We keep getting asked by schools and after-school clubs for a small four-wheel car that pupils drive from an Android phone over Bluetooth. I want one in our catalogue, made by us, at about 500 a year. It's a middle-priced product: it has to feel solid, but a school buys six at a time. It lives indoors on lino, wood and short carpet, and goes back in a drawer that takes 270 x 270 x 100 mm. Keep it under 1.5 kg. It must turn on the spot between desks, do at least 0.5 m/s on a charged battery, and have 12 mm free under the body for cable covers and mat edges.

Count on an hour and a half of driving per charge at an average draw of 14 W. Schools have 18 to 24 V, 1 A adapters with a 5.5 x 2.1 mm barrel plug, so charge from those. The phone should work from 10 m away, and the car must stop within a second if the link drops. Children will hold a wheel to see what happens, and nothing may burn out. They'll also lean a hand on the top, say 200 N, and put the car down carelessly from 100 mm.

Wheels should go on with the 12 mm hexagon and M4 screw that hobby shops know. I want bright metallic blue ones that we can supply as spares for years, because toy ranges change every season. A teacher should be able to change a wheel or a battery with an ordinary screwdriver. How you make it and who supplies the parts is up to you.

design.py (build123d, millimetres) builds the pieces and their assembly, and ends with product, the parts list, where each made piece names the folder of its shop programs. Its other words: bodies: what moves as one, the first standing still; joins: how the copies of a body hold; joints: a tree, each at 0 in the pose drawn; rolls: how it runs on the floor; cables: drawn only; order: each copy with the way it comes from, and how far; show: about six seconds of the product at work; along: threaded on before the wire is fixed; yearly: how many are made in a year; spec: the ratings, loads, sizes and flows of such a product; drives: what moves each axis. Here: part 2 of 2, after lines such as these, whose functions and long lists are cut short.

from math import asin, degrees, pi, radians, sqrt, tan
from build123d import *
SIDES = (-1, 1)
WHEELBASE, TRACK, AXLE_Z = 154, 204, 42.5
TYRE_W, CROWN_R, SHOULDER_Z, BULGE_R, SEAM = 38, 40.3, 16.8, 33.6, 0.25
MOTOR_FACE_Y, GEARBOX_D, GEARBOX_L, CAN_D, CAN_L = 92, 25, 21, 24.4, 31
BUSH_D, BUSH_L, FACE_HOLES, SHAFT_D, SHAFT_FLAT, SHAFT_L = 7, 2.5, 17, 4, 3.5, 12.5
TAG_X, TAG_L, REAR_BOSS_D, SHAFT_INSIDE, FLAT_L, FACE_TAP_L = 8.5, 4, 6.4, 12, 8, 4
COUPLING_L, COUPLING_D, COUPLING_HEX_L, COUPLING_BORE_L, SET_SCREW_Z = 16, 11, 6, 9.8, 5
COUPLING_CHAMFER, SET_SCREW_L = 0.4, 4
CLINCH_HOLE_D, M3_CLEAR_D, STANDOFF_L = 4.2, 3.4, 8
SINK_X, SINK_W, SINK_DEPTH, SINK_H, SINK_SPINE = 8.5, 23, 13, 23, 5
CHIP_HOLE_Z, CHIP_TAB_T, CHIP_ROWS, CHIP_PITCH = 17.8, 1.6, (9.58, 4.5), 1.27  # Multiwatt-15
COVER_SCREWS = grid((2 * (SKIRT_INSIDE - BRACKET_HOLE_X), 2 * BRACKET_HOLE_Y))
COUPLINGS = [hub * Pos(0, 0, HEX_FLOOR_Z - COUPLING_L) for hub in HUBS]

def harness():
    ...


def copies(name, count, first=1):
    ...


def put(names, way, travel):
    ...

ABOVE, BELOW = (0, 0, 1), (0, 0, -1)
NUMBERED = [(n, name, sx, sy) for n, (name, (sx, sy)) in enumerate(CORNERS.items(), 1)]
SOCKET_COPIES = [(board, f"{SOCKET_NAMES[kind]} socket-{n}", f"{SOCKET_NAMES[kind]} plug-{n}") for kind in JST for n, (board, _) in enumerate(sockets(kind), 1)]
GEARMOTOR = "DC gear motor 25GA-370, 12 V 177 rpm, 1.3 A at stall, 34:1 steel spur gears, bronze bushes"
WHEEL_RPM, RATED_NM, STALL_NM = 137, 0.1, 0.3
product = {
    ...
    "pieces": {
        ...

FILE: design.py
        "Deck rib": {"folder": "deck_rib", "material": "steel HC420LA", "finish": "#26262b paint"},
        "Insulating sheet": {"folder": "insulating_sheet", "material": "PET", "finish": "black plastic"},
        "Coupling": {"folder": "coupling", "material": "brass C360", "finish": "brass",
                     "threads": [{"male": False, "d": 4, "pitch": 0.7, "from": [0, 0, COUPLING_L], "to": [0, 0, COUPLING_BORE_L]},
                                 {"male": False, "d": 3, "pitch": 0.5, "from": [0, COUPLING_D / 2, SET_SCREW_Z], "to": [0, SHAFT_D / 2, SET_SCREW_Z]}]},
        "Rim": {"folder": "rim", "material": "ABS", "finish": "#1787ad chrome"},
        "Tyre": {"folder": "tyre", "material": "rubber NR", "finish": "black rubber"},
        "Foam ring": {"folder": "foam_ring", "material": "foam", "finish": "grey foam"},
        "Controller board": {"folder": "controller_board", "material": "FR4", "finish": "blue plastic"},
        "Driver board": {"folder": "driver_board", "material": "FR4", "finish": "red plastic"},
        "Heat sink": {"bought": "heat sink 23 x 13 x 23 for Multiwatt, tapped M3, with two solder pins, 22 K/W", "material": "aluminium 6063-T6",
                      "finish": "black anodised aluminium", "grams": 11,
                      "threads": [{"male": False, "d": 3, "pitch": 0.5, "from": [0, 0, CHIP_HOLE_Z], "to": [SINK_SPINE, 0, CHIP_HOLE_Z]}]},
        "Gearmotor": {"bought": GEARMOTOR, "material": "steel", "finish": "zinc steel", "grams": 88,
                      "threads": [{"male": False, "d": 3, "pitch": 0.5, "from": [k * FACE_HOLES / 2, 0, 0], "to": [k * FACE_HOLES / 2, 0, -FACE_TAP_L]} for k in SIDES]},
        "Gearmotor shaft": {"bought": GEARMOTOR, "material": "steel", "finish": "steel", "grams": 2.4},
        "Bridge chip": {"bought": "L298N dual H-bridge, 2 A a channel, Multiwatt-15", "finish": "black plastic", "grams": 6},
        "Two-way socket": {"bought": "JST B2B-XH-A socket, 3 A", "finish": "white plastic", "grams": 0.3},
        "Two-way plug": {"bought": "JST XHP-2 keyed plug, 3 A", "finish": "white plastic", "grams": 0.3},
        "Three-way socket": {"bought": "JST B3B-XH-A socket, 3 A", "finish": "white plastic", "grams": 0.4},
        "Three-way plug": {"bought": "JST XHP-3 keyed plug, 3 A", "finish": "white plastic", "grams": 0.4},
        "Eight-way socket": {"bought": "JST B8B-XH-A socket, 3 A", "finish": "white plastic", "grams": 0.9},
        "Eight-way plug": {"bought": "JST XHP-8 keyed plug, 3 A", "finish": "white plastic", "grams": 0.9},
        "Power socket": {"bought": "JST B2P-VH-B socket, 10 A", "finish": "white plastic", "grams": 0.8},
        "Power plug": {"bought": "JST VHR-2N keyed plug, 10 A", "finish": "white plastic", "grams": 1},
        "Three-way power socket": {"bought": "JST B3P-VH-B socket, 10 A", "finish": "white plastic", "grams": 1.2},
        "Three-way power plug": {"bought": "JST VHR-3N keyed plug, 10 A", "finish": "white plastic", "grams": 1.3},
        "Radio socket": {"bought": "pin socket 1 x 6, 2.54 mm", "finish": "black plastic", "grams": 0.5},
        "Radio header": {"bought": "straight pin header 1 x 6, 2.54 mm", "finish": "black plastic", "grams": 0.4},
        "Bluetooth module": {"bought": "HC-05 Bluetooth serial module on its carrier, supplied without a header, 5 V 40 mA", "finish": "#1d5c9c plastic", "grams": 3.6},
        "Radio pad": {"bought": "self-adhesive foam pad 10 x 8 x 11", "material": "foam", "finish": "grey foam", "grams": 0.1},
        "Cell holder": {"bought": "holder for three 18650 cells in series, with spring contacts and taps", "material": "ABS", "finish": "black plastic", "grams": 22},
        "Cell": {"bought": "CELL 18650", "finish": "#e6ddd0 plastic", "grams": 45},
        "Protection board": {"bought": "3S lithium protection board 12.6 V 8 A with balancing and thermistor", "finish": "green plastic", "grams": 4},
        "Foam tape": {"bought": "double-sided foam tape 46 x 8 x 1", "material": "foam", "finish": "white foam", "grams": 0.1},
        "Foam strip": {"bought": "self-adhesive EPDM foam strip 54 x 8 x 6", "material": "foam", "finish": "black foam", "grams": 0.4},
        "Power switch": {"bought": "SWITCH rocker"},
        "Charging socket": {"bought": "JACK 5.5x2.1"},
        "Socket nut": {"bought": "ISO4035 M8x1"},
        "Base nut": {"bought": "CLINCH M3"},
        "Cover nut": {"bought": "CLINCH M3"},
        "Standoff": {"bought": f"STANDOFF M3x{STANDOFF_L}"},
        "Cover screw": {"bought": "ISO7045 M3x6"},
        "Board screw": {"bought": "ISO7045 M3x6"},
        "Chip screw": {"bought": "ISO7045 M3x6"},
        "Motor screw": {"bought": "ISO7045 M3x5"},
        "Holder screw": {"bought": "ISO7045 M3x6"},
        "Set screw": {"bought": f"ISO4026 M3x{SET_SCREW_L}"},
        "Wheel screw": {"bought": "ISO7045 M4x8", "finish": "chrome"},
    },
    "bodies": {
        "chassis": ["Base-1"],
        **{f"{name} wheel": [f"{piece}-{n}" for piece in ("Gearmotor shaft", "Coupling", "Set screw", "Rim", "Tyre", "Wheel screw")] + copies("Foam ring", 2, 2 * n - 1)
           for n, name, _, _ in NUMBERED},
    },
    "joins": [
        *[[part, "Base-1", "press"] for part in copies("Base nut", 2) + copies("Standoff", 12)],
        *[[f"Cover nut-{n}", f"Cover bracket-{1 if x > 0 else 2}", "press"] for n, (x, _) in enumerate(COVER_SCREWS, 1)],
        *[[part, "Cover-1", "weld"] for part in copies("Cover bracket", 2) + ["Deck rib-1"]],  # spot welds
        *[[f"Tyre-{n}", f"Rim-{n}", "glue"] for n, *_ in NUMBERED],
        *[[f"{part}-{n}", f"Driver board-{n}", "solder"] for part in ("Bridge chip", "Heat sink") for n in (1, 2)],
        ["Radio header-1", "Bluetooth module-1", "solder"],
        *[[socket_copy, board, "solder"] for board, socket_copy, _ in SOCKET_COPIES],
        *[[plug_copy, socket_copy, "press"] for _, socket_copy, plug_copy in SOCKET_COPIES], ["Radio header-1", "Radio socket-1", "press"],
        *[[part, "Cell holder-1", "snap"] for part in copies("Cell", 3)],
        ["Radio socket-1", "Controller board-1", "solder"], ["Radio pad-1", "Controller board-1", "glue"],
        ["Foam tape-1", "Cell holder-1", "glue"], ["Protection board-1", "Foam tape-1", "glue"],
        ["Foam strip-1", "Deck rib-1", "glue"], ["Power switch-1", "Base-1", "snap"],
        ["Insulating sheet-1", "Base-1", "glue"],  # its adhesive is left off over the radio's slot
    ],
    "joints": [{"name": f"{name} wheel", "type": "hinge", "on": "chassis", "moves": f"{name} wheel",
                "at": [sx * WHEELBASE / 2, sy * MOTOR_FACE_Y, AXLE_Z], "axis": [0, 1, 0]} for _, name, sx, sy in NUMBERED],
    "drives": [{"joint": f"{name} wheel", "by": [f"Gearmotor-{n}", f"Gearmotor shaft-{n}"], "rated": RATED_NM, "peak": STALL_NM,
                "speed": 6 * WHEEL_RPM, "brake": False} for n, name, _, _ in NUMBERED],
    "rolls": {"along": [1, 0, 0], "wheels": [[f"{name} wheel", f"Tyre-{n}"] for n, name, _, _ in NUMBERED]},
    # Rails
    #   Pack, 11.1 V (12.6 V full), 3.6 A with all motors stalled: three cells, protection board, controller J1, 5 A fuse, switch on J6.
    #   Charging, from any 18 to 24 V, 1 A adapter: charging socket, controller J7, reverse diode, LT3652 (1 A, then 12.6 V, off at 0.1 A),
    #     fuse, protection board. Under 16 V it stays off; the switch may be off.
    #   Motor supply, 2 A to each driver: controller J3 to the front driver's J1, J2 to the rear driver's J1.
    #   Logic, 5 V: the controller's 78M05 feeds the ATmega328P and the radio (70 mA); each driver's 78L05 feeds its L298N (40 mA).
    # Motors, 0.9 A each at stall, on channels of 2 A
    #   Front left: front driver J3. Front right: front driver J4. Rear right: rear driver J3. Rear left: rear driver J4.
    #   Enable, direction and current sense: controller J5 to the front driver's J2, J4 to the rear driver's J2.
    #   Each channel returns through a 0.22 ohm shunt that the controller reads: over 0.5 A for a second, it shuts that channel off for five.
    #   So a motor takes 2.3 W at most for good, and a bridge 2.5 W, which leaves its junction at 90 C.
    #   The controller stops all four 0.5 s after the last command; its watchdog resets it, and pull-downs keep the bridges off meanwhile.
    # Radio: on controller J8. There are no brakes or encoders; the switch, in the left side, cuts the drives and the logic.
    "cables": harness(),
    "order": [
        {"put": ["Base-1"]},
        put(copies("Base nut", 2) + copies("Standoff", 12), BELOW, 15),
        put(["Insulating sheet-1"], ABOVE, 10),
        # Each motor is laid on its bead and pushed outward, until its bush is in the ear
        *[step for n, _, _, sy in NUMBERED for step in (
            {"put": [f"Gearmotor-{n}", f"Gearmotor shaft-{n}"], "path": [[0, -sy * (SHAFT_L + 1), 0], [0, 0, 30]]},
            put(copies("Motor screw", 2, 2 * n - 1), (0, sy, 0), 15))],
        *[step for (n, _, _, sy), place in zip(NUMBERED, COUPLINGS)
          for step in (put([f"Coupling-{n}"], (0, sy, 0), 15), put([f"Set screw-{n}"], Plane(place).y_dir, 10))],
        {"group": "battery box", "steps": [{"put": ["Cell holder-1"]}, put(["Foam tape-1"], (0, 1, 0), 10), put(["Protection board-1"], (0, 1, 0), 10)]},
        put(["@battery box"], ABOVE, 35),
        put(copies("Holder screw", 2), ABOVE, 25),
        *[step for n, inward in ((1, -1), (2, 1)) for step in (
            # The chip is screwed to its sink, on thermal paste, before the two are soldered in
            {"group": f"bridge {n}", "steps": [{"put": [f"Heat sink-{n}"]}, put([f"Bridge chip-{n}"], (inward, 0, 0), 10), put([f"Chip screw-{n}"], (inward, 0, 0), 10)]},
            {"group": f"driver {n}", "steps": [
                {"put": [f"Driver board-{n}"]},
                put([s for board, s, _ in SOCKET_COPIES if board == f"Driver board-{n}"], ABOVE, 15),
                put([f"@bridge {n}"], ABOVE, 25)]},
            put([f"@driver {n}"], ABOVE, 35))],
        {"group": "controller", "steps": [
            {"put": ["Controller board-1"]},
            put(["Radio socket-1"] + [s for board, s, _ in SOCKET_COPIES if board == "Controller board-1"], ABOVE, 15)]},
        put(["@controller"], ABOVE, 35),
        put(copies("Board screw", 12), ABOVE, 30),
        put(["Charging socket-1"], (0, 1, 0), 25),
        {"put": ["Socket nut-1"], "path": [[0, -11.5, 0], [0, 0, 25]]},
        put(["Power switch-1"], (0, 1, 0), 25),
        put(["Radio pad-1"], ABOVE, 20),
        {"group": "radio", "steps": [{"put": ["Bluetooth module-1"]}, put(["Radio header-1"], BELOW, 10)]},
        put(["@radio"], ABOVE, 25),
        put([p for *_, p in SOCKET_COPIES], ABOVE, 25),
        put(copies("Cell", 3), ABOVE, 30),
        *[{"group": f"bracket {n}", "steps": [{"put": [f"Cover bracket-{n}"]}, put(copies("Cover nut", 2, first), ABOVE, 5)]} for n, first in ((1, 3), (2, 1))],
        {"group": "cover", "steps": [{"put": ["Cover-1"]}, put(["Deck rib-1"], BELOW, 45), put(["@bracket 1"], BELOW, 30), put(["@bracket 2"], BELOW, 30),
                                     put(["Foam strip-1"], BELOW, 40)]},
        put(["@cover"], ABOVE, 50),
        put(copies("Cover screw", 4), BELOW, 15),
        *[step for n, name, _, sy in NUMBERED for step in (
            {"group": f"{name} wheel", "steps": [
                {"put": [f"Rim-{n}"]},
                *[put([ring], (0, sy, 0), 35) for ring in copies("Foam ring", 2, 2 * n - 1)],
                put([f"Tyre-{n}"], (0, sy, 0), 40)]},
            put([f"@{name} wheel"], (0, sy, 0), 30),
            put([f"Wheel screw-{n}"], (0, sy, 0), 20))],
    ],
    "show": [{"light": True, "seconds": 0.5}, {"move": {"roll": 400}, "seconds": 2}, {"move": {"roll": -200}, "seconds": 2.5}, {"move": {"roll": 0}, "seconds": 1}],
    "spec": {"grams": 1200, "size": [WHEELBASE + 2 * AXLE_Z, TRACK + TYRE_W, 2 * AXLE_Z], "volts": 11.1, "watts": 14, "run_hours": 1.5},
}
